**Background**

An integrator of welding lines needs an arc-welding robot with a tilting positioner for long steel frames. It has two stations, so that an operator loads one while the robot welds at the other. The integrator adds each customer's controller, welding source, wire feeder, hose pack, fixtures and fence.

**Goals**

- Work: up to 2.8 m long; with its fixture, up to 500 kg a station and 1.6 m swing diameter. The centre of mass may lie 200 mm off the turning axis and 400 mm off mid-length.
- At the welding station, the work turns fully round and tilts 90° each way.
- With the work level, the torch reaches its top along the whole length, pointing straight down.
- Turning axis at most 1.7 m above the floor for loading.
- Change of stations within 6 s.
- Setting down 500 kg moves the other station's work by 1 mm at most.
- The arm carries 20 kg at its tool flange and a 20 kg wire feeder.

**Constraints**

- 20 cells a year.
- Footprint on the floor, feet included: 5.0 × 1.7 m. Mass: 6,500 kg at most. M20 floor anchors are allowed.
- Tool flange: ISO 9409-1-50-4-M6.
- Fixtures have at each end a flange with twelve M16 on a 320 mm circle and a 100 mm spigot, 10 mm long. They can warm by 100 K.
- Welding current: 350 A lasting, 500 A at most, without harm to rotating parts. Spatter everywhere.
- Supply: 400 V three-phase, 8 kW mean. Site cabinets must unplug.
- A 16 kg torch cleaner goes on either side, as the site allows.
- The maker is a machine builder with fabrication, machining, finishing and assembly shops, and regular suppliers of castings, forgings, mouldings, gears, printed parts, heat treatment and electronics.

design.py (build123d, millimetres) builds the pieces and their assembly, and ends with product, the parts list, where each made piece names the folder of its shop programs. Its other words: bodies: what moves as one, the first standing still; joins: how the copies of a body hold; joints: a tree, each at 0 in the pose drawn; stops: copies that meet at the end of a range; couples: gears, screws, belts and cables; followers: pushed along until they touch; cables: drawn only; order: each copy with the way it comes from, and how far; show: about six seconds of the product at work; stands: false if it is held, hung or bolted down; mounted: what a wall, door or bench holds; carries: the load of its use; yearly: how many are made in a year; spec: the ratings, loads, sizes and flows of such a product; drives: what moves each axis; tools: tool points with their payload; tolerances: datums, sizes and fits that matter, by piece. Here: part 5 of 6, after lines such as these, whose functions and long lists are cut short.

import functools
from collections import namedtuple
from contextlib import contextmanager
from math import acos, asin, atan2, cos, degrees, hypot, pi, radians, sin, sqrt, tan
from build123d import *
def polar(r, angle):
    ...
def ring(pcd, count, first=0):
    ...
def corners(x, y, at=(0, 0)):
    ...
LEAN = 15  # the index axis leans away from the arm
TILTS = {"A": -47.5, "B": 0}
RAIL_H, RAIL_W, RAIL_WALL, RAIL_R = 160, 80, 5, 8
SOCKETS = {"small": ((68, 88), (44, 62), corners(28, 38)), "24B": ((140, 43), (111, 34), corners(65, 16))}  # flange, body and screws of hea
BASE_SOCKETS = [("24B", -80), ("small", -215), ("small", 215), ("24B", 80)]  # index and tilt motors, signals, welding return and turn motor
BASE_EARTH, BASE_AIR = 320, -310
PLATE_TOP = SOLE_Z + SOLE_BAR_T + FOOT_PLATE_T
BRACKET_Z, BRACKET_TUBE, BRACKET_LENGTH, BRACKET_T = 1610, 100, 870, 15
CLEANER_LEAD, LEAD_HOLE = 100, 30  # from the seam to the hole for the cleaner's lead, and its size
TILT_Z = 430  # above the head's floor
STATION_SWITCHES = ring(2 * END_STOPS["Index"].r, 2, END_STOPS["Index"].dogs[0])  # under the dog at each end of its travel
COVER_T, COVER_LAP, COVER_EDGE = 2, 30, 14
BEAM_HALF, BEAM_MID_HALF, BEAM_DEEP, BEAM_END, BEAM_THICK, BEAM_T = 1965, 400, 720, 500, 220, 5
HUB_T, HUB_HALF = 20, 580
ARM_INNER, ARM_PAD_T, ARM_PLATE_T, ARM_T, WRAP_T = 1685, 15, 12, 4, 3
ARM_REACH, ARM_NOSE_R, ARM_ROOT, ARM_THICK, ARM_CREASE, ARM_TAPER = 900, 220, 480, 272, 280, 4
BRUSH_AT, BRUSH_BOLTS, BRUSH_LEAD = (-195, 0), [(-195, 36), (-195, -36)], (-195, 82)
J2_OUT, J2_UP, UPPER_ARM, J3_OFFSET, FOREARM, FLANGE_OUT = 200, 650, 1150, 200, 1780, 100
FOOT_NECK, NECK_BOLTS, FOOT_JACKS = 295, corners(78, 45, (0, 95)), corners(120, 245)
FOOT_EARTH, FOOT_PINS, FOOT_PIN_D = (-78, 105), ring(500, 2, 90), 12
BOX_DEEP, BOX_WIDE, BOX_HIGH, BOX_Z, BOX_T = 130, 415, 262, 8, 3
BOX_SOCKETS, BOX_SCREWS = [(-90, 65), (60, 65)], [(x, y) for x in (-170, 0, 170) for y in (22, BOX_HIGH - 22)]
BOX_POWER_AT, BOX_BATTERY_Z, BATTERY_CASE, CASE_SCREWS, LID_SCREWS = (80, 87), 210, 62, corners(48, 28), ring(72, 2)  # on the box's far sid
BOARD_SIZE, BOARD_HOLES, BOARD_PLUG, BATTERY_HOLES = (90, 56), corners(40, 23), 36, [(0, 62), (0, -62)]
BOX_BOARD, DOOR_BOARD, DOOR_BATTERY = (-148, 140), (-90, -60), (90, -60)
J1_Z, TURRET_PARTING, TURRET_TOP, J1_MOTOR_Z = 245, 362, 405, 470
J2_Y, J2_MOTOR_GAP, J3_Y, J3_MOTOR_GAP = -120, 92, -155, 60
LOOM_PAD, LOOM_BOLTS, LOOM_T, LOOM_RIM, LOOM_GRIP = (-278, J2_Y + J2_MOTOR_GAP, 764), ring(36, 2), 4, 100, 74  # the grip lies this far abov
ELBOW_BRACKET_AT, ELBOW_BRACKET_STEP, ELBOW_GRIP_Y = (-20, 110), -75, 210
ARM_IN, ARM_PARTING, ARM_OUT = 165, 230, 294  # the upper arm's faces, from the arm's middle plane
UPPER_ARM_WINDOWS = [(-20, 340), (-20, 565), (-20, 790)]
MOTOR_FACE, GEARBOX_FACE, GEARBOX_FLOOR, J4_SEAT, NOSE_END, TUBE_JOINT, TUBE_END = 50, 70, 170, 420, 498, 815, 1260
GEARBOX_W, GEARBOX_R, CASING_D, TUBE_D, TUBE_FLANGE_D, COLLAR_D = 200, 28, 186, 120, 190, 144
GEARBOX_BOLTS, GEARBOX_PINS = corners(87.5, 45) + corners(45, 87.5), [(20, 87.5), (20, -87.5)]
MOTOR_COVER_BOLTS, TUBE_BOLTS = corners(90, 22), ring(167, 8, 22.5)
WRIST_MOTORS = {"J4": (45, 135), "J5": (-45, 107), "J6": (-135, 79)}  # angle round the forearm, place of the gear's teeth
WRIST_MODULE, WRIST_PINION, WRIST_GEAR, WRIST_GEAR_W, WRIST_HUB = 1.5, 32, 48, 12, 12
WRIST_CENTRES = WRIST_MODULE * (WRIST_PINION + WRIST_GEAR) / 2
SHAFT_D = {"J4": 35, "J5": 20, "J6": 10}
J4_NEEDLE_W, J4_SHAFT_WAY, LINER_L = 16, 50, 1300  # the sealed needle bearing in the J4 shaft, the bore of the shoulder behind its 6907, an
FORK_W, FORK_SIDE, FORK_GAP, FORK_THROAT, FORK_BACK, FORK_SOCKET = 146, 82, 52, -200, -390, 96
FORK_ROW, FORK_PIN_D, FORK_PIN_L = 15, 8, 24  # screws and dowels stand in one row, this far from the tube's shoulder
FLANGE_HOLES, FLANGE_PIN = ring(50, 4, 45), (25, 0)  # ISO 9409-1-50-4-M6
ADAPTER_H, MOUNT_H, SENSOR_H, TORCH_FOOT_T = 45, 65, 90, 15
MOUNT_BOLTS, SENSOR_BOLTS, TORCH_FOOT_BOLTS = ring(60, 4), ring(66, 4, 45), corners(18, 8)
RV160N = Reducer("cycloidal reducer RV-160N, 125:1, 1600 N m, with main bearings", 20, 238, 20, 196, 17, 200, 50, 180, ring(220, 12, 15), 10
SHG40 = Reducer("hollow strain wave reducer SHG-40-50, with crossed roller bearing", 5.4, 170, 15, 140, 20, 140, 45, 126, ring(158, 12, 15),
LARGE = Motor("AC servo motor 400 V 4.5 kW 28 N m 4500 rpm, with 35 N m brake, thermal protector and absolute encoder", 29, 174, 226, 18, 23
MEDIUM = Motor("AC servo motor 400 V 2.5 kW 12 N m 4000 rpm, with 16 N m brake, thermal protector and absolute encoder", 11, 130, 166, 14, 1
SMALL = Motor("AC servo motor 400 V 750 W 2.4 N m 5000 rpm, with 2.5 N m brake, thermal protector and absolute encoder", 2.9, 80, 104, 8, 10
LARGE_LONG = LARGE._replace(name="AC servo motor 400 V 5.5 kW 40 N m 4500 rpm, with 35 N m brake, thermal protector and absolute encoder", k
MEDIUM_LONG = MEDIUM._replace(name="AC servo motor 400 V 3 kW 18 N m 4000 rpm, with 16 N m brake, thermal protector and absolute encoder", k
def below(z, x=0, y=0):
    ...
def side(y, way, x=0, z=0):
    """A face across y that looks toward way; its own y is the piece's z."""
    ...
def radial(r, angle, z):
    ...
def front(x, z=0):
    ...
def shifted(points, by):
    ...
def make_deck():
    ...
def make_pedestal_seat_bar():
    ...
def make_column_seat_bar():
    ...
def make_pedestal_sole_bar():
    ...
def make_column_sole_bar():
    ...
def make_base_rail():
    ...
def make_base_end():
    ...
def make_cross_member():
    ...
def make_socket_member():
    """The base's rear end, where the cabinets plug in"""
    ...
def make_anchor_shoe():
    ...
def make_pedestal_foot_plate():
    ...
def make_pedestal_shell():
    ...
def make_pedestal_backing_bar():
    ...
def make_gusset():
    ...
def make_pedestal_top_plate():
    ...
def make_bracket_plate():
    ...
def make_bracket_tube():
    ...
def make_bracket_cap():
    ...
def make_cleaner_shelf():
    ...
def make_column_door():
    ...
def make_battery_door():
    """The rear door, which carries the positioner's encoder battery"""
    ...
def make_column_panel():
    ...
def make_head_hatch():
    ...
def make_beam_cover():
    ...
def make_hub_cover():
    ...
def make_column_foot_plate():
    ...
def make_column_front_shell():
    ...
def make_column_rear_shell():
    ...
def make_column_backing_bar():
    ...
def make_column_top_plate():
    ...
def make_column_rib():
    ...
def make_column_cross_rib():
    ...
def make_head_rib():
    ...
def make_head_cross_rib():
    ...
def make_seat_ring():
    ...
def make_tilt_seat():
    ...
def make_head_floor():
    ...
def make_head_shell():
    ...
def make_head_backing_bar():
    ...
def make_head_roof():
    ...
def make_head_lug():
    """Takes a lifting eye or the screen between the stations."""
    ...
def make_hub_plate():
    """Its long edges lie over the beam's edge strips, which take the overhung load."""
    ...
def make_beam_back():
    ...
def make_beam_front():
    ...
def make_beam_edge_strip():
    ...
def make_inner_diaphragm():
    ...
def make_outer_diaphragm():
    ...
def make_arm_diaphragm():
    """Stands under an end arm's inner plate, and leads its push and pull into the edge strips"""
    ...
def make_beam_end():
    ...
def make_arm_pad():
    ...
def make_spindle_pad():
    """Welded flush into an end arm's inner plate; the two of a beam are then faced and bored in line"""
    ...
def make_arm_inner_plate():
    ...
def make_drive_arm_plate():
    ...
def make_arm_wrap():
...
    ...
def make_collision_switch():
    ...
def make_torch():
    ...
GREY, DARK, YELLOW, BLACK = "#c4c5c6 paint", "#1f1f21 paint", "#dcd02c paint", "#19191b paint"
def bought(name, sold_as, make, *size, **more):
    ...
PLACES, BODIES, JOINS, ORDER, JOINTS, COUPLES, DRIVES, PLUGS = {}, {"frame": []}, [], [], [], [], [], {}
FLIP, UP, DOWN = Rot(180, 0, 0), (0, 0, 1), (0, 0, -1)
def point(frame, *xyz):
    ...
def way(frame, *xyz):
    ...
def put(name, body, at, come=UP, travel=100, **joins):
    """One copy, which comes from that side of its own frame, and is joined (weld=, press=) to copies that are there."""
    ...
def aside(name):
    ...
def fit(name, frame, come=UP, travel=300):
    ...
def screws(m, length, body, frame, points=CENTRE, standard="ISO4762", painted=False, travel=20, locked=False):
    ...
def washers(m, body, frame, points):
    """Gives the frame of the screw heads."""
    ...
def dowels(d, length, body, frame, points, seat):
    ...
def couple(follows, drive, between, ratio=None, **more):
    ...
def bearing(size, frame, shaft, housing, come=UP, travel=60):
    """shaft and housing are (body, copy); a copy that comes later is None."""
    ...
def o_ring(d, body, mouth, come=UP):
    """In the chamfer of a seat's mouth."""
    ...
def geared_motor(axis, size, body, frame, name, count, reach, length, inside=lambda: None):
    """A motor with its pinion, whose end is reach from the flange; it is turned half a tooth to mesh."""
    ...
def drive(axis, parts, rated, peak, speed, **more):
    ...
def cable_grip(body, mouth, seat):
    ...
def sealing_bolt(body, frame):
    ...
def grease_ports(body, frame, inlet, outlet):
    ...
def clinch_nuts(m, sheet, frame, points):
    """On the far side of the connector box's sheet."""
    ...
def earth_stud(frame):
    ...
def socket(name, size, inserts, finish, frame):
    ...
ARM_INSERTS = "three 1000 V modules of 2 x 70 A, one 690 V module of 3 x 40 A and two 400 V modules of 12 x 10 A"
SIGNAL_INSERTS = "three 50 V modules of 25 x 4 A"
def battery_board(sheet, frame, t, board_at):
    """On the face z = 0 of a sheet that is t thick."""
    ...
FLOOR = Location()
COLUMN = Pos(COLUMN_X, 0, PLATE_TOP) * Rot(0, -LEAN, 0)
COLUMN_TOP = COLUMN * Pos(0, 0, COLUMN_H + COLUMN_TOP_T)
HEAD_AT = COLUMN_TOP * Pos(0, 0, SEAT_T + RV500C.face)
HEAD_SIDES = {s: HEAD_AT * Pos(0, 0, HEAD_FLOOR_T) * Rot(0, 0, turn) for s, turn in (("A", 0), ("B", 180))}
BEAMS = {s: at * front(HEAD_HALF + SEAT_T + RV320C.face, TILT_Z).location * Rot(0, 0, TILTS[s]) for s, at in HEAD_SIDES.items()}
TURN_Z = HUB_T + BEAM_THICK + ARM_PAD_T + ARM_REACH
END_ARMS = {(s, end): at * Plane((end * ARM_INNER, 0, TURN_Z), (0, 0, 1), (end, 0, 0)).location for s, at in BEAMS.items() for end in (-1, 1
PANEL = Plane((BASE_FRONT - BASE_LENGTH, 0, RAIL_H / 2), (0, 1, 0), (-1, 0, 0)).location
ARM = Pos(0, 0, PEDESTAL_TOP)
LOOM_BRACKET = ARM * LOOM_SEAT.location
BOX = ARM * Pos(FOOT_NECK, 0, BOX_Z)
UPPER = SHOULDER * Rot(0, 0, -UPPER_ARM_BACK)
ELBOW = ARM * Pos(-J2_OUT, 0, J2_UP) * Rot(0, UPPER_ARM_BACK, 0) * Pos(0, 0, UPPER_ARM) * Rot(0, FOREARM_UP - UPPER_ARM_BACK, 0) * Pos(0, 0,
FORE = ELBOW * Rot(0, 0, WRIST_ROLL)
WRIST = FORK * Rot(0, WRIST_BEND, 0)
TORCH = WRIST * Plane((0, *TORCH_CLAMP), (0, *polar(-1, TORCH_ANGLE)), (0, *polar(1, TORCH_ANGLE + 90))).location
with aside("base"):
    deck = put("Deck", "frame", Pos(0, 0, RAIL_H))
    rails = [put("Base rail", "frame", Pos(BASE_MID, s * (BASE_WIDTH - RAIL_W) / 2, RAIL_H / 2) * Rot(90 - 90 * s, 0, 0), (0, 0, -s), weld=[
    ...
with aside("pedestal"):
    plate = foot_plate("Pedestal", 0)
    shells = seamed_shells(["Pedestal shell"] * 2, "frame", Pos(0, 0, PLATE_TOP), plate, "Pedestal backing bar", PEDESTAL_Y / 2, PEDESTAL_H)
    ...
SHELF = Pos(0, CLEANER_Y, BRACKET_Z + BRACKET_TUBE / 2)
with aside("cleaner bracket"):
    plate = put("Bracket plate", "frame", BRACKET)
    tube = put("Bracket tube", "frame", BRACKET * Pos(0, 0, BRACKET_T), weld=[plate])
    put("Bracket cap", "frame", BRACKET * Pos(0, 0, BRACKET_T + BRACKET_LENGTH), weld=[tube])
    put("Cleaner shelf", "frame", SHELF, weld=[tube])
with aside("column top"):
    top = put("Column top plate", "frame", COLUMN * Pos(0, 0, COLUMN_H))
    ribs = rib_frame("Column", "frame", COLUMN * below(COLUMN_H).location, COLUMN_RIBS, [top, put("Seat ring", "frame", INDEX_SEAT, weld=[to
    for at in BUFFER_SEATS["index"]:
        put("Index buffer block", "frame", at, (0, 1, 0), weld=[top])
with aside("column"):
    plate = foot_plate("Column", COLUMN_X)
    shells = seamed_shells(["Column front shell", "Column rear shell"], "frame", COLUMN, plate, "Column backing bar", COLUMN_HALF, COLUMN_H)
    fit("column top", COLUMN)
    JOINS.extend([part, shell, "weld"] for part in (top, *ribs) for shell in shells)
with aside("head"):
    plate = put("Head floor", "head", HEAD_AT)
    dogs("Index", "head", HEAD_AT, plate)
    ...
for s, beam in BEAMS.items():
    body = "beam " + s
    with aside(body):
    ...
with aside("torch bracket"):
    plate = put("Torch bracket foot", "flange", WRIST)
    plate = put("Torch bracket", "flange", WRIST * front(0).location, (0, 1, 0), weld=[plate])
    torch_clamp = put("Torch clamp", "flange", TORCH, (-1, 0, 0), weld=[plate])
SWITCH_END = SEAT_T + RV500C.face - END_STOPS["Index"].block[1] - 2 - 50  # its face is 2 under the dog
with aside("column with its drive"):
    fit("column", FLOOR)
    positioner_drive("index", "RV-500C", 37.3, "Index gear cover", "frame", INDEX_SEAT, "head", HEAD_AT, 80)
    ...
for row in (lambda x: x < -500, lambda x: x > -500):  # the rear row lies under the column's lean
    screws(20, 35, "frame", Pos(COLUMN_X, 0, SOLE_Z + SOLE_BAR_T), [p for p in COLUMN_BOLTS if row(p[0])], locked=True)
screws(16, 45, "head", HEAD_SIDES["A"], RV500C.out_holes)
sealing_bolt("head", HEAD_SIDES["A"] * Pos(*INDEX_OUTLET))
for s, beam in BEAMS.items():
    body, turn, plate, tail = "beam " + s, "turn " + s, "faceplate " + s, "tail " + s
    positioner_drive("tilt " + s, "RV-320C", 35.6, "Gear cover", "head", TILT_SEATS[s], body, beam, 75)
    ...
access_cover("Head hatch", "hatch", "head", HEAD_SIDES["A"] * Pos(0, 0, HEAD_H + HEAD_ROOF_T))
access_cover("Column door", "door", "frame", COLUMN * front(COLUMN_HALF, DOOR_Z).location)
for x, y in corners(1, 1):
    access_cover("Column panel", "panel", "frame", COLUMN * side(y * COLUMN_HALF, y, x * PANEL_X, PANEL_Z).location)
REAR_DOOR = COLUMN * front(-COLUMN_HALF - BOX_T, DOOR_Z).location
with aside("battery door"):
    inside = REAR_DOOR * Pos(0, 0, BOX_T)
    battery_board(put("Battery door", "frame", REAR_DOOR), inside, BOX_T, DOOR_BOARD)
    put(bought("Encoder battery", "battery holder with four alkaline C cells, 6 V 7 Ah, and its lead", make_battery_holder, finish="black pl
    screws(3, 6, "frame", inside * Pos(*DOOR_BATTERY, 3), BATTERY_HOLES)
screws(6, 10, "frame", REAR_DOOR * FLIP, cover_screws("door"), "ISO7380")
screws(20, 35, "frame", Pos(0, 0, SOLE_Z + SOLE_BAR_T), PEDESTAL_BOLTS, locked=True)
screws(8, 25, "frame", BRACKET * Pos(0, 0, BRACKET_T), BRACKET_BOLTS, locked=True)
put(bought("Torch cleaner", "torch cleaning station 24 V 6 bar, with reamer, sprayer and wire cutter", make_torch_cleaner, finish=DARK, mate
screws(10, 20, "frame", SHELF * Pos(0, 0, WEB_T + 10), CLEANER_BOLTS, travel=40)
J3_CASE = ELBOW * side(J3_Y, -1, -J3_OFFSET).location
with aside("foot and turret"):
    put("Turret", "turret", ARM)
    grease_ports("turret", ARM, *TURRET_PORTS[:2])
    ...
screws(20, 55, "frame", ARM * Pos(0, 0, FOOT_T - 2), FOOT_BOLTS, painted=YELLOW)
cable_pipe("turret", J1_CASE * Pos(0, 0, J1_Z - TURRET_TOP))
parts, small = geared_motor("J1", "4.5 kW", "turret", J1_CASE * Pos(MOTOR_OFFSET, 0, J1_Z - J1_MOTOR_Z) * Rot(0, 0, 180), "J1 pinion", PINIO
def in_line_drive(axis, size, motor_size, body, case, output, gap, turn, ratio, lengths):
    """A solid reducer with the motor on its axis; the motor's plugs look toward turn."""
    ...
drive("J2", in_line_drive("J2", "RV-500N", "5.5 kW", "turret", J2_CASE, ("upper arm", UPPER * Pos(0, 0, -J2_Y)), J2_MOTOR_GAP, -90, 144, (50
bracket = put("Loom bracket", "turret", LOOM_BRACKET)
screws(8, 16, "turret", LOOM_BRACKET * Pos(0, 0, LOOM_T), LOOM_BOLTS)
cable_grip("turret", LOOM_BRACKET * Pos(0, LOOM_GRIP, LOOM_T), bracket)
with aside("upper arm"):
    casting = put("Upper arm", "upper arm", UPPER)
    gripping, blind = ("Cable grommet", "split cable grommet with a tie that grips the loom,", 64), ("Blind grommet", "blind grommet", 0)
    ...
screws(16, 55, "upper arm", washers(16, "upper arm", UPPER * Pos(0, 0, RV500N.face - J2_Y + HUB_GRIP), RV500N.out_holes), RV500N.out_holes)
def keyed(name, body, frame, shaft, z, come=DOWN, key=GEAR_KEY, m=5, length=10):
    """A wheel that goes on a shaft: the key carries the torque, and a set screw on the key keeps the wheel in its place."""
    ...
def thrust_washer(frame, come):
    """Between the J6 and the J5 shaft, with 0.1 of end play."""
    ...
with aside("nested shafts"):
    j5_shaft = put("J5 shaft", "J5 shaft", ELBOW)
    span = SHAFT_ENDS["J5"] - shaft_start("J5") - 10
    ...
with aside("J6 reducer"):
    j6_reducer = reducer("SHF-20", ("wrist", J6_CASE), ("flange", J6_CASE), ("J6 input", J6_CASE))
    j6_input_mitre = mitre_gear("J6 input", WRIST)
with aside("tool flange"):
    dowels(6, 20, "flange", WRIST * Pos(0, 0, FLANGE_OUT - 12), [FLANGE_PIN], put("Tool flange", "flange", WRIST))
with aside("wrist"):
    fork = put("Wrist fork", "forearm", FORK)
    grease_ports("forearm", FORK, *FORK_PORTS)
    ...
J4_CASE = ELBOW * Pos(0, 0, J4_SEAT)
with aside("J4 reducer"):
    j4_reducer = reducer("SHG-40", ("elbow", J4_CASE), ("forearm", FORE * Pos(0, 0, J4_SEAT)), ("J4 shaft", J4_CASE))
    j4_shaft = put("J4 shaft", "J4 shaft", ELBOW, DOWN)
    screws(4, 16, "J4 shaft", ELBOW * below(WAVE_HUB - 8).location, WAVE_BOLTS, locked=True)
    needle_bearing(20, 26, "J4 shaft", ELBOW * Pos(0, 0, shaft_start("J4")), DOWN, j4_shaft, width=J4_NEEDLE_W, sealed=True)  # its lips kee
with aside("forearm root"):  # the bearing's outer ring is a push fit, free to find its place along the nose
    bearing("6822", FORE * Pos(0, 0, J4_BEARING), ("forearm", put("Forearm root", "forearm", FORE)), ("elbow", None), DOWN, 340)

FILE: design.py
with aside("elbow and forearm"):
    housing = put("Elbow housing", "elbow", ELBOW)
    grease_ports("elbow", ELBOW, *ELBOW_PORTS)
    grease_ports("elbow", ELBOW, *J4_PORTS)
    o_ring(SHG40.spigot, "elbow", J4_CASE)
    fit("J4 reducer", ELBOW, travel=320)
    put("J4 nose", "elbow", ELBOW)
    screws(6, 90, "elbow", ELBOW * Pos(0, 0, NOSE_END), SHG40.holes, painted=YELLOW, travel=300)
    bearing("6907", ELBOW * Pos(0, 0, GEARBOX_FLOOR + 1), ("J4 shaft", j4_shaft), ("elbow", housing), DOWN, 130)
    fit("forearm root", FORE, travel=340)
    screws(8, 30, "forearm", FORE * Pos(0, 0, ROOT_END + ROOT_WALL), SHG40.out_holes, travel=340)
    fit("wrist", FORE, travel=780)
    screws(10, 45, "forearm", FORE * Pos(0, 0, TUBE_JOINT + 25), TUBE_BOLTS[:4], painted=YELLOW)
    screws(10, 45, "forearm", FORE * Pos(0, 0, TUBE_JOINT + 25), TUBE_BOLTS[4:], painted=YELLOW)
    gears = {}
    for axis in WRIST_MOTORS:
        if axis == "J6":
            thrust_washer(ELBOW * Pos(0, 0, shaft_start("J5") - 3), DOWN)
        gears[axis] = keyed(axis + " gear", axis + " shaft", ELBOW, SHAFT_D[axis], gear_screw(axis), m=6, length=8)
        sealing_bolt("elbow", ELBOW * radial(GEARBOX_W / 2, 0, gear_screw(axis)).location)
    dowels(6, 20, "elbow", ELBOW * below(GEARBOX_FACE + 9).location, GEARBOX_PINS, housing)
    put("Wrist motor plate", "elbow", ELBOW, DOWN)  # on a film of flange sealant
    screws(6, 25, "elbow", ELBOW * below(MOTOR_FACE + 7).location, GEARBOX_BOLTS)
    for (axis, (angle, z)), rating in zip(WRIST_MOTORS.items(), ((125, 380, 350), (51, 127, 360), (20, 27, 600))):
        at = ELBOW * Pos(*polar(WRIST_CENTRES, angle), MOTOR_FACE) * Rot(0, 0, {"J4": 180, "J5": 180, "J6": 90}[axis])
        parts, small = geared_motor(axis, "750 W", "elbow", at, axis + " pinion", WRIST_PINION, z - MOTOR_FACE + WRIST_GEAR_W + 1, 16)
        couple(axis + " rotor", axis + " shaft", (small, gears[axis]), -WRIST_GEAR / WRIST_PINION)
        drive(axis, parts, *rating, **({"with": {"J5": "J4", "J6": "J5"}[axis]} if axis != "J4" else {}))
    hood = put("Wrist motor cover", "elbow", ELBOW, DOWN, 160)
    screws(4, 12, "elbow", ELBOW * below(MOTOR_FACE - 5).location, MOTOR_COVER_BOLTS, travel=140)
    cable_grip("elbow", ELBOW * COVER_LEAD.location, hood)
    drive("J3", in_line_drive("J3", "RV-160N", "3 kW", "elbow", J3_CASE, ("upper arm", UPPER * Pos(0, UPPER_ARM, -J3_Y)), J3_MOTOR_GAP, 90, 125, (35, 30)), 1600, 3600, 180)
    bracket = put("Elbow loom bracket", "elbow", ELBOW, (0, 1, 0))
    screws(8, 16, "elbow", ELBOW * ELBOW_BRACKET.offset(LOOM_T).location, LOOM_BOLTS)
    cable_grip("elbow", ELBOW * side(ELBOW_GRIP_Y, 1, -J3_OFFSET).location, bracket)
fit("elbow and forearm", UPPER, DOWN)
screws(12, 50, "upper arm", washers(12, "upper arm", UPPER * Pos(0, UPPER_ARM, RV160N.face - J3_Y + HUB_GRIP), RV160N.out_holes), RV160N.out_holes)
for axis, along in (("J2", 0), ("J3", UPPER_ARM)):
    put(axis + " hub cover", "upper arm", UPPER * Pos(0, along, HUB_COVER_Z))
    put(axis + " hub cap", "upper arm", UPPER * Pos(0, along, HUB_COVER_Z + COVER_T))
    screws(6, 16, "upper arm", UPPER * Pos(0, along, HUB_COVER_Z + COVER_T + HUB_CAP_T), HUB_COVER_SCREWS, "ISO7380", painted=YELLOW)

# ---------------------------------------------------------------- Connector box and torch
BOX_WALL, CELLS = BOX * front(BOX_T, -BOX_Z).location, BOX * BOX_BATTERY.location
with aside("connector box"):
    sheet = put("Connector box", "frame", BOX)
    wall = put("Connector box side", "frame", BOX, (0, 1, 0), weld=[sheet])
    clinch_nuts(4, wall, BOX * BOX_POWER.location, SOCKETS["24B"][2])
    clinch_nuts(4, wall, CELLS, CASE_SCREWS)
    clinch_nuts(5, sheet, BOX * front(BOX_DEEP - BOX_T).location, BOX_SCREWS)
    clinch_nuts(4, sheet, BOX * Pos(0, 0, BOX_HIGH), [p for y, x in BOX_SOCKETS for p in shifted(SOCKETS["small"][2], (x, y))])
    battery_board(sheet, BOX_WALL, BOX_T, BOX_BOARD)
    cable_grip("frame", BOX_WALL * Pos(0, 95), sheet)
    for y, x in BOX_SOCKETS:
        socket("Arm socket", "small", SIGNAL_INSERTS, YELLOW, BOX * Pos(x, y, BOX_HIGH))
    socket("Arm power socket", "24B", ARM_INSERTS, YELLOW, BOX * BOX_POWER.location)
    put(bought("Encoder battery case", "panel-mount battery case with brass inserts, four alkaline C cells, 6 V 7 Ah, and its lead", make_battery_case, finish="black plastic", material="ABS V0", grams=360), "frame", CELLS, travel=70)
    screws(4, 16, "frame", CELLS * Pos(0, 0, CASE_FLANGE_T), CASE_SCREWS)
    put(bought("Battery lid", "lid of the panel-mount case, 84x70", make_battery_lid, finish="black plastic", material="ABS V0"), "frame", CELLS * Pos(0, 0, CASE_FLANGE_T), travel=20)
    screws(4, 12, "frame", CELLS * Pos(0, 0, CASE_FLANGE_T + CASE_LID_T), LID_SCREWS)
fit("connector box", BOX_WALL)
screws(8, 16, "frame", BOX_WALL, NECK_BOLTS, travel=BOX_DEEP)
earth_stud(BOX_WALL * Pos(*FOOT_EARTH))
put("Connector box cover", "frame", BOX, (1, 0, 0), 150)
screws(5, 10, "frame", BOX * front(BOX_DEEP).location, BOX_SCREWS, "ISO7380", painted=YELLOW)

put("Torch insulator", "flange", WRIST)
screws(6, 30, "flange", washers(6, "flange", WRIST * Pos(0, 0, MOUNT_Z - 26), FLANGE_HOLES), FLANGE_HOLES, travel=40)
put("Torch mount", "flange", WRIST)
screws(6, 30, "flange", WRIST * Pos(0, 0, MOUNT_Z + 12), MOUNT_BOLTS, travel=60)
put(bought("Collision switch", "torch collision sensor 24 V, normally closed", make_collision_switch, finish=BLACK, material="aluminium", grams=950), "flange", WRIST * Pos(0, 0, SENSOR_Z))
screws(5, 40, "flange", WRIST * Pos(0, 0, SENSOR_Z + 30), SENSOR_BOLTS, travel=70)
fit("torch bracket", WRIST)
screws(5, 25, "flange", WRIST * Pos(0, 0, TORCH_FOOT_Z + TORCH_FOOT_T), TORCH_FOOT_BOLTS)
put(bought("Welding torch", "robot MIG/MAG torch 500 A with 22 degree neck", make_torch, finish="#3c3c42 paint", material="brass", grams=1600), "flange", TORCH, UP, 400, clamp=[torch_clamp])
screws(6, 20, "flange", TORCH * side(10, 1).location, CLAMP_SCREWS, travel=40)

# ================================================================ Cables
CABLES = []

POWER_D, SIGNAL_D, BATTERY_D, RETURN_D, CABLE_BEND = {LARGE_LONG: 16, LARGE: 16, MEDIUM_LONG: 12, MEDIUM: 12, SMALL: 8}, 6, 3, 17, 6  # the bend's radius, in diameters
ARM_LANES = dict(zip(("J4", "J5", "J6", "J3", "J1", "J2"), [*zip(ring(16, 3), ring(16, 3, 60)), [(-18, 0), (-14, -11)], [(21, 0), (15, -11)], [(-6, 19), (6, 17)]]))
POSITIONER_LANES = dict(zip(("tilt A", "turn A", "tilt B", "turn B", "index"), [*zip(corners(9, 18), corners(21, 15)), [(0, 45), (12, 45)]]))
LOOM_BEND, LOOM_SLEEVE_D = CABLE_BEND * POWER_D[LARGE], 50  # a loom's cables bend together
RETURN_LANES = {"A": (12, 0), "B": (-12, 0)}


def via(body, frame, *points):
    return [(body, Vector(point(frame, *p))) for p in points]


def legs(route):
    return [b - a for (_, a), (_, b) in zip(route, route[1:])]


def lane(route, up, across):
    """A loom's route, which starts along x, shifted sideways for one of its cables."""
    ways, out = [leg.normalized() for leg in legs(route)], []
    shift = Vector(0, across, -up * ways[0].X)
    for (body, p), a, b in zip(route, [ways[0], *ways], [*ways, ways[-1]]):
        mitre = (a + b).normalized()
        out.append((body, p + shift - a * (shift.dot(mitre) / a.dot(mitre))))
        shift -= mitre * (2 * shift.dot(mitre))
    return out


def cable(d, route, finish="black rubber", bend=0):
    """From end to end, with a bend at each corner; a corner that lies on no body hangs free."""
    runs = legs(route)
    wanted = [0, *((bend or CABLE_BEND * d) * tan(radians(a.get_angle(b)) / 2) for a, b in zip(runs, runs[1:])), 0]
    room = [min(1, 0.96 * run.length / (a + b + 1e-6)) for run, a, b in zip(runs, wanted, wanted[1:])]
    through = [(*route[0], runs[0])]
    for k, (body, p) in enumerate(route[1:-1]):
        back = wanted[k + 1] * min(room[k:k + 2])
        through += [(body, p - runs[k].normalized() * back, runs[k]), (body, p + runs[k + 1].normalized() * back, runs[k + 1])][:1 + (back > 0.5)]
    through.append((*route[-1], runs[-1]))
    CABLES.append({"d": d, "finish": finish, "through": [[body, point(FLOOR, *p), way(FLOOR, *run.normalized())] for body, p, run in through if body]})


def motor_cables(axis, sockets, loom, lanes, branch=()):
    """The power and brake cable and the encoder cable, each from its socket to its plug."""
    body, frame, m = PLUGS[axis]
    for k, (d, (x, y, z)) in enumerate(zip((POWER_D[m], SIGNAL_D), motor_plugs(m))):
        beside = [(on, p + Vector(0, 0, 12 * k)) for on, p in branch]
        cable(d, sockets[k] + lane(loom, *lanes[axis][k]) + beside + via(body, frame, (x + (19 - 5 * k if m is SMALL else 55), y, z), (x, y, z)), bend=LOOM_BEND)


def battery_leads(frame, t, board_at, from_cells, onward):
    (x, y), top = board_at, 13.6 - t
    cable(BATTERY_D, from_cells + via("frame", frame, (x + BOARD_PLUG, y, 40), (x + BOARD_PLUG, y, top)))
    cable(BATTERY_D, via("frame", frame, (x - BOARD_PLUG, y, top), (x - BOARD_PLUG, y, 60)) + onward)


BOX_LEADS = [via("frame", BOX * BOX_POWER.location, (0, 0, -40), (0, 0, -70)),  # motors, encoders, the torch's switch
             *(via("frame", BOX, (x, y, BOX_HIGH - 40), (x, y, 180)) for y, x in BOX_SOCKETS[::-1])]
# The loom lies in a slack coil in the foot: 1.3 m between its grips share J1's half turn each way, 140 degrees a metre.
J1_COIL = [(168, 0, 95), (150, 55, 80), (155, 120, 55), (155, 185, 40), (150, 240, 40), (175, 310, 40), (0, 0, 50)]  # radius, angle, height
J1_LOOM = via("frame", ARM, (FOOT_NECK + BOX_POWER_AT[0], 0, 95), *((*polar(r, angle), z) for r, angle, z in J1_COIL), (0, 0, 200)) + via("turret", ARM, (0, 0, TURRET_TOP))
# It crosses J2 in a free bow, 620 long, from its grip above the J2 motor to a grip in the upper arm's lower window. It swings out to the far side, keeps 40 from the folded forearm
# and bends to 75 at least; at the very ends of J2 its sleeve lies on a motor.
LOOM_WINDOWS = [(x, y + off) for (x, y), off in zip(UPPER_ARM_WINDOWS[::2], (-9, 9))]
J2_RISE = via("turret", ARM, (-15, -45, 760), (-120, -88, 870)) + via("turret", LOOM_BRACKET, *((0, LOOM_GRIP, out) for out in (-50, LOOM_T, 105)))
LOWER_WINDOW = via("upper arm", UPPER, (*LOOM_WINDOWS[0], -65), (*LOOM_WINDOWS[0], ARM_PARTING))
J2_BOW = J2_RISE + [(None, (J2_RISE[-1][1] + LOWER_WINDOW[0][1]) / 2 + Vector(0, 160, 0))] + LOWER_WINDOW
# From a grip in the upper window a second bow reaches round the J3 motor and comes back along the J3 axis into the elbow's grip.
# It keeps its shape, and is laid untwisted at mid range: its 890 mm share 135 degrees each way.
J3_BOW_OUT, J3_GRIP = ELBOW_GRIP_Y + 105, ELBOW * Pos(-J3_OFFSET, ELBOW_GRIP_Y)
J3_BOW = via("upper arm", UPPER, (*LOOM_WINDOWS[1], ARM_PARTING), (*LOOM_WINDOWS[1], -J3_BOW_OUT), (0, UPPER_ARM, -J3_BOW_OUT)) + via("elbow", J3_GRIP, (0, 0, 0))
J3_LOOM = J1_LOOM + via("turret", ARM, (0, 0, 540)) + J2_BOW + J3_BOW + via("elbow", J3_GRIP, (0, -40, 0))
cable(LOOM_SLEEVE_D, J2_BOW[3:] + J3_BOW, bend=LOOM_BEND)
motor_cables("J1", BOX_LEADS, J1_LOOM + via("turret", ARM, (0, 0, 520)), ARM_LANES)
motor_cables("J2", BOX_LEADS, J1_LOOM + via("turret", ARM, (0, 0, 480)), ARM_LANES, via("turret", ARM, (-150, 30, 480)))
motor_cables("J3", BOX_LEADS, J3_LOOM, ARM_LANES, via("elbow", J3_GRIP, (0, -40, 144)))
for axis in WRIST_MOTORS:
    motor_cables(axis, BOX_LEADS, J3_LOOM + via("elbow", ELBOW * COVER_LEAD.location, (0, 0, 43), (0, 0, -15)), ARM_LANES)
battery_leads(BOX_WALL, BOX_T, BOX_BOARD, via("frame", CELLS, (22, -10, -56), (22, -10, -260)), BOX_LEADS[1][1::-1])
cable(5, BOX_LEADS[0][:2] + via("frame", BOX_WALL, (FOOT_EARTH[0] - 30, 150, 45), (FOOT_EARTH[0] - 30, FOOT_EARTH[1], 25), (FOOT_EARTH[0] - 4, FOOT_EARTH[1], 7.5)), "green plastic")

BASE_LEADS = [via("frame", PANEL, (y, 0, -40), (y, 0, -85), (0.4 * y, 0, -150)) for _, y in BASE_SOCKETS]
COLUMN_LOOM = via("frame", PANEL, (0, 0, -320)) + via("frame", COLUMN, (0, 0, (RAIL_H / 2 - PLATE_TOP) / cos(radians(LEAN))), (0, 0, 600))
INDEX_LOOM = COLUMN_LOOM + via("head", HEAD_AT, (0, 0, 200))
motor_cables("index", BASE_LEADS, COLUMN_LOOM, POSITIONER_LANES, via("frame", COLUMN, (0, 330, 780)))
for s, beam in BEAMS.items():
    body = "beam " + s
    tilt_loom = INDEX_LOOM + via("head", HEAD_SIDES[s], (0, 0, TILT_Z), (150, 0, TILT_Z)) + via(body, beam, (0, 0, HUB_T + BEAM_THICK / 2))
    to_end = lambda end: tilt_loom + via(body, beam, *((end * (ARM_INNER + ARM_THICK / 2), 0, z) for z in (HUB_T + BEAM_THICK / 2, TURN_Z - 450)))
    motor_cables("tilt " + s, BASE_LEADS, INDEX_LOOM, POSITIONER_LANES, via("head", HEAD_SIDES[s], (100, 160, 380), (150, 160, 745)))
    motor_cables("turn " + s, (BASE_LEADS[3], BASE_LEADS[1]), to_end(-1), POSITIONER_LANES)
    cable(RETURN_D, BASE_LEADS[2] + lane(to_end(1), *RETURN_LANES[s]) + via(body, END_ARMS[s, 1] * FLIP, (*BRUSH_LEAD, -ARM_THICK / 2), (*BRUSH_LEAD, 60), (BRUSH_AT[0], 26, 60)))
battery_leads(REAR_DOOR * Pos(0, 0, BOX_T), BOX_T, DOOR_BOARD, via("frame", REAR_DOOR * Pos(*DOOR_BATTERY, BOX_T), (-30, 40, 18), (-70, 40, 18), (-110, 40, 40)), (BASE_LEADS[1] + lane(COLUMN_LOOM, -12, -45))[::-1])
for k, at in enumerate(STATION_SWITCHES):
    cable(4, BASE_LEADS[1] + lane(COLUMN_LOOM, 6 * k, -45) + via("frame", COLUMN_TOP, (*at, -300), (*at, SWITCH_END)))
AIR_LEAD = via("frame", PANEL, (BASE_AIR, 0, -22), (BASE_AIR, 0, -90), (-115, 20, -125), (-115, 20, -220))
for d, start, off, finish in ((SIGNAL_D, BASE_LEADS[1], 4, "black rubber"), (8, AIR_LEAD, -3, "black plastic")):
    x = off - CLEANER_LEAD
    cable(d, start + via("frame", FLOOR, (x, -100, RAIL_H / 2), (x, -100, BRACKET_Z), (x, -410, BRACKET_Z), (off - 58, -480, BRACKET_Z), (off - 58, -760, BRACKET_Z))
          + via("frame", SHELF, (off - 155, 90, -30), (off - 155, 0, 80 - 3 * off), (-58, 0, 80 - 3 * off)), finish)
# The collision switch's lead rides on the torch's hose pack, whose loop gives it slack for the wrist; it is drawn alone and without that loop
cable(4, BOX_LEADS[2] + lane(J3_LOOM, -14, 12) + via("elbow", ELBOW, (-130, 140, 190), (-60, 100, 380), (-50, 95, NOSE_END + 20))
      + via("forearm", ELBOW, (-20, 104, TUBE_JOINT), (0, 70, TUBE_END - 100), (-10, 125, FOREARM + FORK_BACK), (-10, 125, FOREARM + 70))
      + via("flange", WRIST, (-110, 0, SENSOR_Z + 20), (-46, 0, SENSOR_Z + 20)), bend=LOOM_BEND)


# ================================================================ At work
def arm_pose(*angles):
    return {f"J{k}": angle for k, angle in enumerate(angles, 1)}


def station(s, tilt, turn):
    """The fixture takes the tail's faceplate round with the driven one."""
    return {"tilt " + s: tilt - TILTS[s], "turn " + s: turn, "tail " + s: turn}


SHOW = [
    {"move": {**station("A", 15, 0), **arm_pose(17, -6, -20, -31, 2, 0)}, "seconds": 1.2},  # the torch goes to the seam's start
    {"move": {**station("A", 8, 90), **arm_pose(-12, -27, -39, -12, -6, -3)}, "seconds": 1, "steady": True},  # it welds along the turning work
    {"move": {**station("A", 0, 180), **arm_pose(-39, -12, -33, 16, -5, -25)}, "seconds": 1, "steady": True},
    {"move": arm_pose(40, -15, 5, -50, 30, 120), "seconds": 1},  # the arm swings clear
    {"move": {"index": 180}, "seconds": 2.4},  # the stations change places
    {"move": {**station("B", -45, 120), **arm_pose(0, 0, 0, 0, 0, 0)}, "seconds": 1.2},
]

if __name__ == "__main__":
    assembly = Compound(children=[
        *[at * make_deck() for at in PLACES["Deck"]],  # Deck
        *[at * make_base_rail() for at in PLACES["Base rail"]],  # Base rail
        *[at * make_cross_member() for at in PLACES["Cross member"]],  # Cross member
        *[at * make_base_end() for at in PLACES["Base end"]],  # Base end
        *[at * make_socket_member() for at in PLACES["Socket member"]],  # Socket member
        *[at * make_pedestal_seat_bar() for at in PLACES["Pedestal seat bar"]],  # Pedestal seat bar
        *[at * make_column_seat_bar() for at in PLACES["Column seat bar"]],  # Column seat bar
        *[at * make_anchor_shoe() for at in PLACES["Anchor shoe"]],  # Anchor shoe
        *[at * make_pedestal_foot_plate() for at in PLACES["Pedestal foot plate"]],  # Pedestal foot plate
        *[at * make_pedestal_sole_bar() for at in PLACES["Pedestal sole bar"]],  # Pedestal sole bar
        *[at * make_pedestal_shell() for at in PLACES["Pedestal shell"]],  # Pedestal shell
        *[at * make_pedestal_backing_bar() for at in PLACES["Pedestal backing bar"]],  # Pedestal backing bar
        *[at * make_gusset() for at in PLACES["Gusset"]],  # Gusset
        *[at * make_pedestal_top_plate() for at in PLACES["Pedestal top plate"]],  # Pedestal top plate
        *[at * make_bracket_plate() for at in PLACES["Bracket plate"]],  # Bracket plate
        *[at * make_bracket_tube() for at in PLACES["Bracket tube"]],  # Bracket tube
        *[at * make_bracket_cap() for at in PLACES["Bracket cap"]],  # Bracket cap
        *[at * make_cleaner_shelf() for at in PLACES["Cleaner shelf"]],  # Cleaner shelf
        *[at * make_column_top_plate() for at in PLACES["Column top plate"]],  # Column top plate
        *[at * make_seat_ring() for at in PLACES["Seat ring"]],  # Seat ring
        *[at * make_column_rib() for at in PLACES["Column rib"]],  # Column rib
        *[at * make_column_cross_rib() for at in PLACES["Column cross rib"]],  # Column cross rib
        *[at * make_index_buffer_block() for at in PLACES["Index buffer block"]],  # Index buffer block
        *[at * make_column_foot_plate() for at in PLACES["Column foot plate"]],  # Column foot plate
        *[at * make_column_sole_bar() for at in PLACES["Column sole bar"]],  # Column sole bar
        *[at * make_column_front_shell() for at in PLACES["Column front shell"]],  # Column front shell
        *[at * make_column_rear_shell() for at in PLACES["Column rear shell"]],  # Column rear shell
        *[at * make_column_backing_bar() for at in PLACES["Column backing bar"]],  # Column backing bar
        *[at * make_head_floor() for at in PLACES["Head floor"]],  # Head floor
        *[at * make_index_dog() for at in PLACES["Index dog"]],  # Index dog
        *[at * make_head_rib() for at in PLACES["Head rib"]],  # Head rib
        *[at * make_head_cross_rib() for at in PLACES["Head cross rib"]],  # Head cross rib
        *[at * make_head_shell() for at in PLACES["Head shell"]],  # Head shell
        *[at * make_head_backing_bar() for at in PLACES["Head backing bar"]],  # Head backing bar
        *[at * make_tilt_seat() for at in PLACES["Tilt seat"]],  # Tilt seat
        *[at * make_tilt_buffer_block() for at in PLACES["Tilt buffer block"]],  # Tilt buffer block
        *[at * make_head_lug() for at in PLACES["Head lug"]],  # Head lug
        *[at * make_head_roof() for at in PLACES["Head roof"]],  # Head roof
        *[at * make_beam_back() for at in PLACES["Beam back"]],  # Beam back
        *[at * make_hub_plate() for at in PLACES["Hub plate"]],  # Hub plate
        *[at * make_tilt_dog() for at in PLACES["Tilt dog"]],  # Tilt dog
        *[at * make_beam_edge_strip() for at in PLACES["Beam edge strip"]],  # Beam edge strip
        *[at * make_inner_diaphragm() for at in PLACES["Inner diaphragm"]],  # Inner diaphragm
        *[at * make_outer_diaphragm() for at in PLACES["Outer diaphragm"]],  # Outer diaphragm
        *[at * make_arm_diaphragm() for at in PLACES["Arm diaphragm"]],  # Arm diaphragm
        *[at * make_beam_end() for at in PLACES["Beam end"]],  # Beam end
        *[at * make_beam_front() for at in PLACES["Beam front"]],  # Beam front
        *[at * make_arm_pad() for at in PLACES["Arm pad"]],  # Arm pad
        *[at * make_drive_arm_plate() for at in PLACES["Drive arm plate"]],  # Drive arm plate
        *[at * make_spindle_pad() for at in PLACES["Spindle pad"]],  # Spindle pad
        *[at * make_arm_wrap() for at in PLACES["Arm wrap"]],  # Arm wrap
        *[at * make_arm_outer_plate() for at in PLACES["Arm outer plate"]],  # Arm outer plate
        *[at * make_arm_inner_plate() for at in PLACES["Arm inner plate"]],  # Arm inner plate
        *[at * make_torch_bracket_foot() for at in PLACES["Torch bracket foot"]],  # Torch bracket foot
        *[at * make_torch_bracket() for at in PLACES["Torch bracket"]],  # Torch bracket
        *[at * make_torch_clamp() for at in PLACES["Torch clamp"]],  # Torch clamp
        *[at * make_centre_gear() for at in PLACES["Centre gear"]],  # Centre gear
        *[at * make_index_gear_cover() for at in PLACES["Index gear cover"]],  # Index gear cover
        *[at * make_cable_pipe() for at in PLACES["Cable pipe"]],  # Cable pipe
        *[at * make_positioner_pinion() for at in PLACES["Positioner pinion"]],  # Positioner pinion
        *[at * make_gear_cover() for at in PLACES["Gear cover"]],  # Gear cover
        *[at * make_headstock_housing() for at in PLACES["Headstock housing"]],  # Headstock housing
        *[at * make_tail_housing() for at in PLACES["Tail housing"]],  # Tail housing
        *[at * make_tail_retainer() for at in PLACES["Tail retainer"]],  # Tail retainer
        *[at * make_tail_spindle() for at in PLACES["Tail spindle"]],  # Tail spindle
        *[at * make_bearing_spacer() for at in PLACES["Bearing spacer"]],  # Bearing spacer
        *[at * make_spindle_end_washer() for at in PLACES["Spindle end washer"]],  # Spindle end washer
        *[at * make_guard_pan() for at in PLACES["Guard pan"]],  # Guard pan
        *[at * make_faceplate() for at in PLACES["Faceplate"]],  # Faceplate
        *[at * make_insulator() for at in PLACES["Insulator"]],  # Insulator
        *[at * make_spindle_flange() for at in PLACES["Spindle flange"]],  # Spindle flange
        *[at * make_hub_cover() for at in PLACES["Hub cover"]],  # Hub cover
        *[at * make_beam_cover() for at in PLACES["Beam cover"]],  # Beam cover
        *[at * make_head_hatch() for at in PLACES["Head hatch"]],  # Head hatch
        *[at * make_column_door() for at in PLACES["Column door"]],  # Column door
        *[at * make_column_panel() for at in PLACES["Column panel"]],  # Column panel
        *[at * make_battery_door() for at in PLACES["Battery door"]],  # Battery door
        *[at * make_battery_board() for at in PLACES["Battery board"]],  # Battery board
        *[at * make_turret() for at in PLACES["Turret"]],  # Turret
        *[at * make_stop_dog() for at in PLACES["Stop dog"]],  # Stop dog
        *[at * make_arm_foot() for at in PLACES["Arm foot"]],  # Arm foot
        *[at * make_j1_stop_pin() for at in PLACES["J1 stop pin"]],  # J1 stop pin
        *[at * make_j1_stop_plate() for at in PLACES["J1 stop plate"]],  # J1 stop plate
        *[at * make_j1_pinion() for at in PLACES["J1 pinion"]],  # J1 pinion
        *[at * make_loom_bracket() for at in PLACES["Loom bracket"]],  # Loom bracket
        *[at * make_upper_arm() for at in PLACES["Upper arm"]],  # Upper arm
        *[at * make_j5_shaft() for at in PLACES["J5 shaft"]],  # J5 shaft
        *[at * make_j6_shaft() for at in PLACES["J6 shaft"]],  # J6 shaft
        *[at * make_wrist_fork() for at in PLACES["Wrist fork"]],  # Wrist fork
        *[at * make_bearing_retainer() for at in PLACES["Bearing retainer"]],  # Bearing retainer
        *[at * make_wrist_housing() for at in PLACES["Wrist housing"]],  # Wrist housing
        *[at * make_bearing_cartridge() for at in PLACES["Bearing cartridge"]],  # Bearing cartridge
        *[at * make_cross_shaft() for at in PLACES["Cross shaft"]],  # Cross shaft
        *[at * make_tool_flange() for at in PLACES["Tool flange"]],  # Tool flange
        *[at * make_wrist_cover() for at in PLACES["Wrist cover"]],  # Wrist cover
        *[at * make_forearm_tube() for at in PLACES["Forearm tube"]],  # Forearm tube
        *[at * make_j4_shaft() for at in PLACES["J4 shaft"]],  # J4 shaft
        *[at * make_forearm_root() for at in PLACES["Forearm root"]],  # Forearm root
        *[at * make_elbow_housing() for at in PLACES["Elbow housing"]],  # Elbow housing
        *[at * make_j4_nose() for at in PLACES["J4 nose"]],  # J4 nose
        *[at * make_j4_gear() for at in PLACES["J4 gear"]],  # J4 gear
        *[at * make_j5_gear() for at in PLACES["J5 gear"]],  # J5 gear
        *[at * make_j6_gear() for at in PLACES["J6 gear"]],  # J6 gear
        *[at * make_wrist_motor_plate() for at in PLACES["Wrist motor plate"]],  # Wrist motor plate

        *[at * make_j4_pinion() for at in PLACES["J4 pinion"]],  # J4 pinion
        *[at * make_j5_pinion() for at in PLACES["J5 pinion"]],  # J5 pinion
        *[at * make_j6_pinion() for at in PLACES["J6 pinion"]],  # J6 pinion
        *[at * make_wrist_motor_cover() for at in PLACES["Wrist motor cover"]],  # Wrist motor cover
        *[at * make_elbow_loom_bracket() for at in PLACES["Elbow loom bracket"]],  # Elbow loom bracket
        *[at * make_j2_hub_cover() for at in PLACES["J2 hub cover"]],  # J2 hub cover
        *[at * make_j2_hub_cap() for at in PLACES["J2 hub cap"]],  # J2 hub cap
        *[at * make_j3_hub_cover() for at in PLACES["J3 hub cover"]],  # J3 hub cover
        *[at * make_j3_hub_cap() for at in PLACES["J3 hub cap"]],  # J3 hub cap
        *[at * make_connector_box() for at in PLACES["Connector box"]],  # Connector box
        *[at * make_connector_box_side() for at in PLACES["Connector box side"]],  # Connector box side
        *[at * make_connector_box_cover() for at in PLACES["Connector box cover"]],  # Connector box cover
        *[at * make_torch_insulator() for at in PLACES["Torch insulator"]],  # Torch insulator
        *[at * make_torch_mount() for at in PLACES["Torch mount"]],  # Torch mount
        *[at * make_motor_rotor("2.5 kW") for at in PLACES["2.5 kW servo motor rotor"]],  # 2.5 kW servo motor rotor
        *[at * make_motor_stator("2.5 kW") for at in PLACES["2.5 kW servo motor stator"]],  # 2.5 kW servo motor stator
        *[at * make_motor_rotor("3 kW") for at in PLACES["3 kW servo motor rotor"]],  # 3 kW servo motor rotor
        *[at * make_motor_stator("3 kW") for at in PLACES["3 kW servo motor stator"]],  # 3 kW servo motor stator
        *[at * make_motor_rotor("4.5 kW") for at in PLACES["4.5 kW servo motor rotor"]],  # 4.5 kW servo motor rotor
        *[at * make_motor_stator("4.5 kW") for at in PLACES["4.5 kW servo motor stator"]],  # 4.5 kW servo motor stator
        *[at * make_motor_rotor("5.5 kW") for at in PLACES["5.5 kW servo motor rotor"]],  # 5.5 kW servo motor rotor
        *[at * make_motor_stator("5.5 kW") for at in PLACES["5.5 kW servo motor stator"]],  # 5.5 kW servo motor stator
        *[at * make_motor_rotor("750 W") for at in PLACES["750 W servo motor rotor"]],  # 750 W servo motor rotor
        *[at * make_motor_stator("750 W") for at in PLACES["750 W servo motor stator"]],  # 750 W servo motor stator
        *[at * make_air_union() for at in PLACES["Air union"]],  # Air union
        *[at * make_socket("24B") for at in PLACES["Arm power socket"]],  # Arm power socket
        *[at * make_socket("small") for at in PLACES["Arm socket"]],  # Arm socket
        *[at * make_socket("24B") for at in PLACES["Base power socket"]],  # Base power socket
        *[at * make_socket("small") for at in PLACES["Base socket"]],  # Base socket
        *[at * make_battery_lid() for at in PLACES["Battery lid"]],  # Battery lid
        *[at * make_bearing_ring("2214", "inner") for at in PLACES["Bearing 2214 inner ring"]],  # Bearing 2214 inner ring
        *[at * make_bearing_ring("2214", "outer") for at in PLACES["Bearing 2214 outer ring"]],  # Bearing 2214 outer ring
        *[at * make_bearing_ring("6000", "inner") for at in PLACES["Bearing 6000 inner ring"]],  # Bearing 6000 inner ring
        *[at * make_bearing_ring("6000", "outer") for at in PLACES["Bearing 6000 outer ring"]],  # Bearing 6000 outer ring
        *[at * make_bearing_ring("6204", "inner") for at in PLACES["Bearing 6204 inner ring"]],  # Bearing 6204 inner ring
        *[at * make_bearing_ring("6204", "outer") for at in PLACES["Bearing 6204 outer ring"]],  # Bearing 6204 outer ring
        *[at * make_bearing_ring("6304", "inner") for at in PLACES["Bearing 6304 inner ring"]],  # Bearing 6304 inner ring
        *[at * make_bearing_ring("6304", "outer") for at in PLACES["Bearing 6304 outer ring"]],  # Bearing 6304 outer ring
        *[at * make_bearing_ring("6810", "inner") for at in PLACES["Bearing 6810 inner ring"]],  # Bearing 6810 inner ring
        *[at * make_bearing_ring("6810", "outer") for at in PLACES["Bearing 6810 outer ring"]],  # Bearing 6810 outer ring
        *[at * make_bearing_ring("6822", "inner") for at in PLACES["Bearing 6822 inner ring"]],  # Bearing 6822 inner ring
        *[at * make_bearing_ring("6822", "outer") for at in PLACES["Bearing 6822 outer ring"]],  # Bearing 6822 outer ring
        *[at * make_bearing_ring("6907", "inner") for at in PLACES["Bearing 6907 inner ring"]],  # Bearing 6907 inner ring
        *[at * make_bearing_ring("6907", "outer") for at in PLACES["Bearing 6907 outer ring"]],  # Bearing 6907 outer ring
        *[at * make_grommet(30, 0) for at in PLACES["Blanking plug"]],  # Blanking plug
        *[at * make_grommet(88, 0) for at in PLACES["Blind grommet"]],  # Blind grommet
        *[at * make_brush_holder() for at in PLACES["Brush holder"]],  # Brush holder
        *[at * make_screw("ISO7380", 4, 10) for at in PLACES["Button screw M4x10 with thread lock"]],  # Button screw M4x10 with thread lock
        *[at * make_screw("ISO7380", 5, 10) for at in PLACES["Button screw M5x10 painted with thread lock"]],  # Button screw M5x10 painted with thread lock
        *[at * make_screw("ISO7380", 5, 10) for at in PLACES["Button screw M5x10 with thread lock"]],  # Button screw M5x10 with thread lock
        *[at * make_screw("ISO7380", 6, 10) for at in PLACES["Button screw M6x10 with thread lock"]],  # Button screw M6x10 with thread lock
        *[at * make_screw("ISO7380", 6, 16) for at in PLACES["Button screw M6x16 painted with thread lock"]],  # Button screw M6x16 painted with thread lock
        *[at * make_grommet(72, 60) for at in PLACES["Cable grip"]],  # Cable grip
        *[at * make_grommet(88, 64) for at in PLACES["Cable grommet"]],  # Cable grommet
        *[at * make_screw("ISO4762", 10, 20) for at in PLACES["Cap screw M10x20"]],  # Cap screw M10x20
        *[at * make_screw("ISO4762", 10, 30) for at in PLACES["Cap screw M10x30 painted"]],  # Cap screw M10x30 painted
        *[at * make_screw("ISO4762", 10, 35) for at in PLACES["Cap screw M10x35"]],  # Cap screw M10x35
        *[at * make_screw("ISO4762", 10, 45) for at in PLACES["Cap screw M10x45 painted"]],  # Cap screw M10x45 painted
        *[at * make_screw("ISO4762", 10, 55) for at in PLACES["Cap screw M10x55"]],  # Cap screw M10x55
        *[at * make_screw("ISO4762", 10, 55) for at in PLACES["Cap screw M10x55 with thread lock"]],  # Cap screw M10x55 with thread lock
        *[at * make_screw("ISO4762", 12, 120) for at in PLACES["Cap screw M12x120 with thread lock"]],  # Cap screw M12x120 with thread lock
        *[at * make_screw("ISO4762", 12, 35) for at in PLACES["Cap screw M12x35"]],  # Cap screw M12x35
        *[at * make_screw("ISO4762", 12, 45) for at in PLACES["Cap screw M12x45"]],  # Cap screw M12x45
        *[at * make_screw("ISO4762", 12, 50) for at in PLACES["Cap screw M12x50"]],  # Cap screw M12x50
        *[at * make_screw("ISO4762", 12, 50) for at in PLACES["Cap screw M12x50 with thread lock"]],  # Cap screw M12x50 with thread lock
        *[at * make_screw("ISO4762", 12, 55) for at in PLACES["Cap screw M12x55 with thread lock"]],  # Cap screw M12x55 with thread lock
        *[at * make_screw("ISO4762", 16, 40) for at in PLACES["Cap screw M16x40 with thread lock"]],  # Cap screw M16x40 with thread lock
        *[at * make_screw("ISO4762", 16, 45) for at in PLACES["Cap screw M16x45"]],  # Cap screw M16x45
        *[at * make_screw("ISO4762", 16, 55) for at in PLACES["Cap screw M16x55"]],  # Cap screw M16x55
        *[at * make_screw("ISO4762", 20, 35) for at in PLACES["Cap screw M20x35 with thread lock"]],  # Cap screw M20x35 with thread lock
        *[at * make_screw("ISO4762", 20, 55) for at in PLACES["Cap screw M20x55 painted"]],  # Cap screw M20x55 painted
        *[at * make_screw("ISO4762", 3, 16) for at in PLACES["Cap screw M3x16 with thread lock"]],  # Cap screw M3x16 with thread lock
        *[at * make_screw("ISO4762", 3, 6) for at in PLACES["Cap screw M3x6"]],  # Cap screw M3x6
        *[at * make_screw("ISO4762", 4, 12) for at in PLACES["Cap screw M4x12"]],  # Cap screw M4x12
        *[at * make_screw("ISO4762", 4, 16) for at in PLACES["Cap screw M4x16"]],  # Cap screw M4x16
        *[at * make_screw("ISO4762", 4, 16) for at in PLACES["Cap screw M4x16 with thread lock"]],  # Cap screw M4x16 with thread lock
        *[at * make_screw("ISO4762", 5, 16) for at in PLACES["Cap screw M5x16"]],  # Cap screw M5x16
        *[at * make_screw("ISO4762", 5, 16) for at in PLACES["Cap screw M5x16 with thread lock"]],  # Cap screw M5x16 with thread lock
        *[at * make_screw("ISO4762", 5, 20) for at in PLACES["Cap screw M5x20 with thread lock"]],  # Cap screw M5x20 with thread lock
        *[at * make_screw("ISO4762", 5, 25) for at in PLACES["Cap screw M5x25"]],  # Cap screw M5x25
        *[at * make_screw("ISO4762", 5, 25) for at in PLACES["Cap screw M5x25 with thread lock"]],  # Cap screw M5x25 with thread lock
        *[at * make_screw("ISO4762", 5, 40) for at in PLACES["Cap screw M5x40"]],  # Cap screw M5x40
        *[at * make_screw("ISO4762", 5, 40) for at in PLACES["Cap screw M5x40 painted"]],  # Cap screw M5x40 painted
        *[at * make_screw("ISO4762", 6, 16) for at in PLACES["Cap screw M6x16 with thread lock"]],  # Cap screw M6x16 with thread lock
        *[at * make_screw("ISO4762", 6, 20) for at in PLACES["Cap screw M6x20"]],  # Cap screw M6x20
        *[at * make_screw("ISO4762", 6, 25) for at in PLACES["Cap screw M6x25"]],  # Cap screw M6x25
        *[at * make_screw("ISO4762", 6, 30) for at in PLACES["Cap screw M6x30"]],  # Cap screw M6x30
        *[at * make_screw("ISO4762", 6, 35) for at in PLACES["Cap screw M6x35 with thread lock"]],  # Cap screw M6x35 with thread lock
        *[at * make_screw("ISO4762", 6, 90) for at in PLACES["Cap screw M6x90 painted"]],  # Cap screw M6x90 painted
        *[at * make_screw("ISO4762", 8, 16) for at in PLACES["Cap screw M8x16"]],  # Cap screw M8x16
        *[at * make_screw("ISO4762", 8, 25) for at in PLACES["Cap screw M8x25 with thread lock"]],  # Cap screw M8x25 with thread lock
        *[at * make_screw("ISO4762", 8, 30) for at in PLACES["Cap screw M8x30"]],  # Cap screw M8x30
        *[at * make_clinch_nut(4) for at in PLACES["Clinch nut M4"]],  # Clinch nut M4
        *[at * make_clinch_nut(5) for at in PLACES["Clinch nut M5"]],  # Clinch nut M5
        *[at * make_collision_switch() for at in PLACES["Collision switch"]],  # Collision switch
        *[at * make_ring(13, 29, 3) for at in PLACES["Conical washer M12"]],  # Conical washer M12
        *[at * make_screw("ISO10642", 4, 16) for at in PLACES["Countersunk screw M4x16"]],  # Countersunk screw M4x16
        *[at * make_screw("ISO10642", 6, 25) for at in PLACES["Countersunk screw M6x25 painted"]],  # Countersunk screw M6x25 painted
        *[at * make_ring(0, 10, 28) for at in PLACES["Dowel 10x28"]],  # Dowel 10x28
        *[at * make_ring(0, 10, 40) for at in PLACES["Dowel 10x40"]],  # Dowel 10x40
        *[at * make_ring(0, 12, 40) for at in PLACES["Dowel 12x40"]],  # Dowel 12x40
        *[at * make_ring(0, 16, 32) for at in PLACES["Dowel 16x32"]],  # Dowel 16x32
        *[at * make_ring(0, 6, 20) for at in PLACES["Dowel 6x20"]],  # Dowel 6x20
        *[at * make_earth_brush() for at in PLACES["Earth brush"]],  # Earth brush
        *[at * make_earth_stud() for at in PLACES["Earth stud"]],  # Earth stud
        *[at * make_battery_holder() for at in PLACES["Encoder battery"]],  # Encoder battery
        *[at * make_battery_case() for at in PLACES["Encoder battery case"]],  # Encoder battery case
        *[at * make_ring(0, FORK_PIN_D, FORK_PIN_L) for at in PLACES["Fork dowel with retaining compound"]],  # Fork dowel with retaining compound
        *[at * make_grease_nipple() for at in PLACES["Grease nipple"]],  # Grease nipple
        *[at * make_ring(13, 30, 6) for at in PLACES["Heavy washer M12"]],  # Heavy washer M12
        *[at * make_buffer("Index") for at in PLACES["Index buffer"]],  # Index buffer
        *[at * make_cup(19, 28.7, 10, 1.2) for at in PLACES["Insulating cap"]],  # Insulating cap
        *[at * make_bolt_sleeve() for at in PLACES["Insulating sleeve M12"]],  # Insulating sleeve M12
        *[at * make_belt(329) for at in PLACES["J5 timing belt"]],  # J5 timing belt
        *[at * make_belt(249) for at in PLACES["J6 timing belt"]],  # J6 timing belt
        *[at * make_ring(6.4, 18, 1.6) for at in PLACES["Keeper washer M6"]],  # Keeper washer M6
        *[at * make_grommet(30, 15) for at in PLACES["Lead grommet"]],  # Lead grommet
        *[at * make_lock_nut(18, 6) for at in PLACES["Lock nut M12"]],  # Lock nut M12
        *[at * make_mitre_gear(10) for at in PLACES["Mitre gear bore 10"]],  # Mitre gear bore 10
        *[at * make_mitre_gear(20) for at in PLACES["Mitre gear bore 20"]],  # Mitre gear bore 20
        *[at * make_ring(10.04, 14, 10) for at in PLACES["Needle bearing HK1010"]],  # Needle bearing HK1010
        *[at * make_ring(20.04, 26, J4_NEEDLE_W) for at in PLACES["Needle bearing HK2016.2RS"]],  # Needle bearing HK2016.2RS
        *[at * make_o_ring(110, 1.5) for at in PLACES["O-ring 110x1.5 NBR"]],  # O-ring 110x1.5 NBR
        *[at * make_o_ring(114, 1.5) for at in PLACES["O-ring 114x1.5 NBR"]],  # O-ring 114x1.5 NBR
        *[at * make_o_ring(140, 1.5) for at in PLACES["O-ring 140x1.5 NBR"]],  # O-ring 140x1.5 NBR
        *[at * make_o_ring(196, 1.5) for at in PLACES["O-ring 196x1.5 NBR"]],  # O-ring 196x1.5 NBR
        *[at * make_o_ring(274, 3) for at in PLACES["O-ring 274x3 NBR"]],  # O-ring 274x3 NBR
        *[at * make_o_ring(290, 3) for at in PLACES["O-ring 290x3 NBR"]],  # O-ring 290x3 NBR
        *[at * make_o_ring(380, 3) for at in PLACES["O-ring 380x3 NBR"]],  # O-ring 380x3 NBR
        *[at * make_o_ring(460, 3) for at in PLACES["O-ring 460x3 NBR"]],  # O-ring 460x3 NBR
        *[at * make_o_ring(50, 1.5) for at in PLACES["O-ring 50x1.5 NBR"]],  # O-ring 50x1.5 NBR
        *[at * make_o_ring(70, 1.5) for at in PLACES["O-ring 70x1.5 NBR"]],  # O-ring 70x1.5 NBR
        *[at * make_o_ring(80, 1.5) for at in PLACES["O-ring 80x1.5 NBR"]],  # O-ring 80x1.5 NBR
        *[at * make_key(10) for at in PLACES["Parallel key 3x3x10"]],  # Parallel key 3x3x10
        *[at * make_key(16) for at in PLACES["Parallel key 3x3x16"]],  # Parallel key 3x3x16
        *[at * make_reducer_case("RV-160N") for at in PLACES["RV-160N reducer case"]],  # RV-160N reducer case
        *[at * make_reducer_input("RV-160N") for at in PLACES["RV-160N reducer input"]],  # RV-160N reducer input
        *[at * make_reducer_output("RV-160N") for at in PLACES["RV-160N reducer output"]],  # RV-160N reducer output
        *[at * make_reducer_case("RV-200C") for at in PLACES["RV-200C reducer case"]],  # RV-200C reducer case
        *[at * make_reducer_input("RV-200C") for at in PLACES["RV-200C reducer input"]],  # RV-200C reducer input
        *[at * make_reducer_output("RV-200C") for at in PLACES["RV-200C reducer output"]],  # RV-200C reducer output
        *[at * make_reducer_case("RV-320C") for at in PLACES["RV-320C reducer case"]],  # RV-320C reducer case
        *[at * make_reducer_input("RV-320C") for at in PLACES["RV-320C reducer input"]],  # RV-320C reducer input
        *[at * make_reducer_output("RV-320C") for at in PLACES["RV-320C reducer output"]],  # RV-320C reducer output
        *[at * make_reducer_case("RV-500C") for at in PLACES["RV-500C reducer case"]],  # RV-500C reducer case
        *[at * make_reducer_input("RV-500C") for at in PLACES["RV-500C reducer input"]],  # RV-500C reducer input
        *[at * make_reducer_output("RV-500C") for at in PLACES["RV-500C reducer output"]],  # RV-500C reducer output
        *[at * make_reducer_case("RV-500N") for at in PLACES["RV-500N reducer case"]],  # RV-500N reducer case
        *[at * make_reducer_input("RV-500N") for at in PLACES["RV-500N reducer input"]],  # RV-500N reducer input
        *[at * make_reducer_output("RV-500N") for at in PLACES["RV-500N reducer output"]],  # RV-500N reducer output
        *[at * make_reducer_case("SHF-20") for at in PLACES["SHF-20 reducer case"]],  # SHF-20 reducer case
        *[at * make_reducer_input("SHF-20") for at in PLACES["SHF-20 reducer input"]],  # SHF-20 reducer input
        *[at * make_reducer_output("SHF-20") for at in PLACES["SHF-20 reducer output"]],  # SHF-20 reducer output
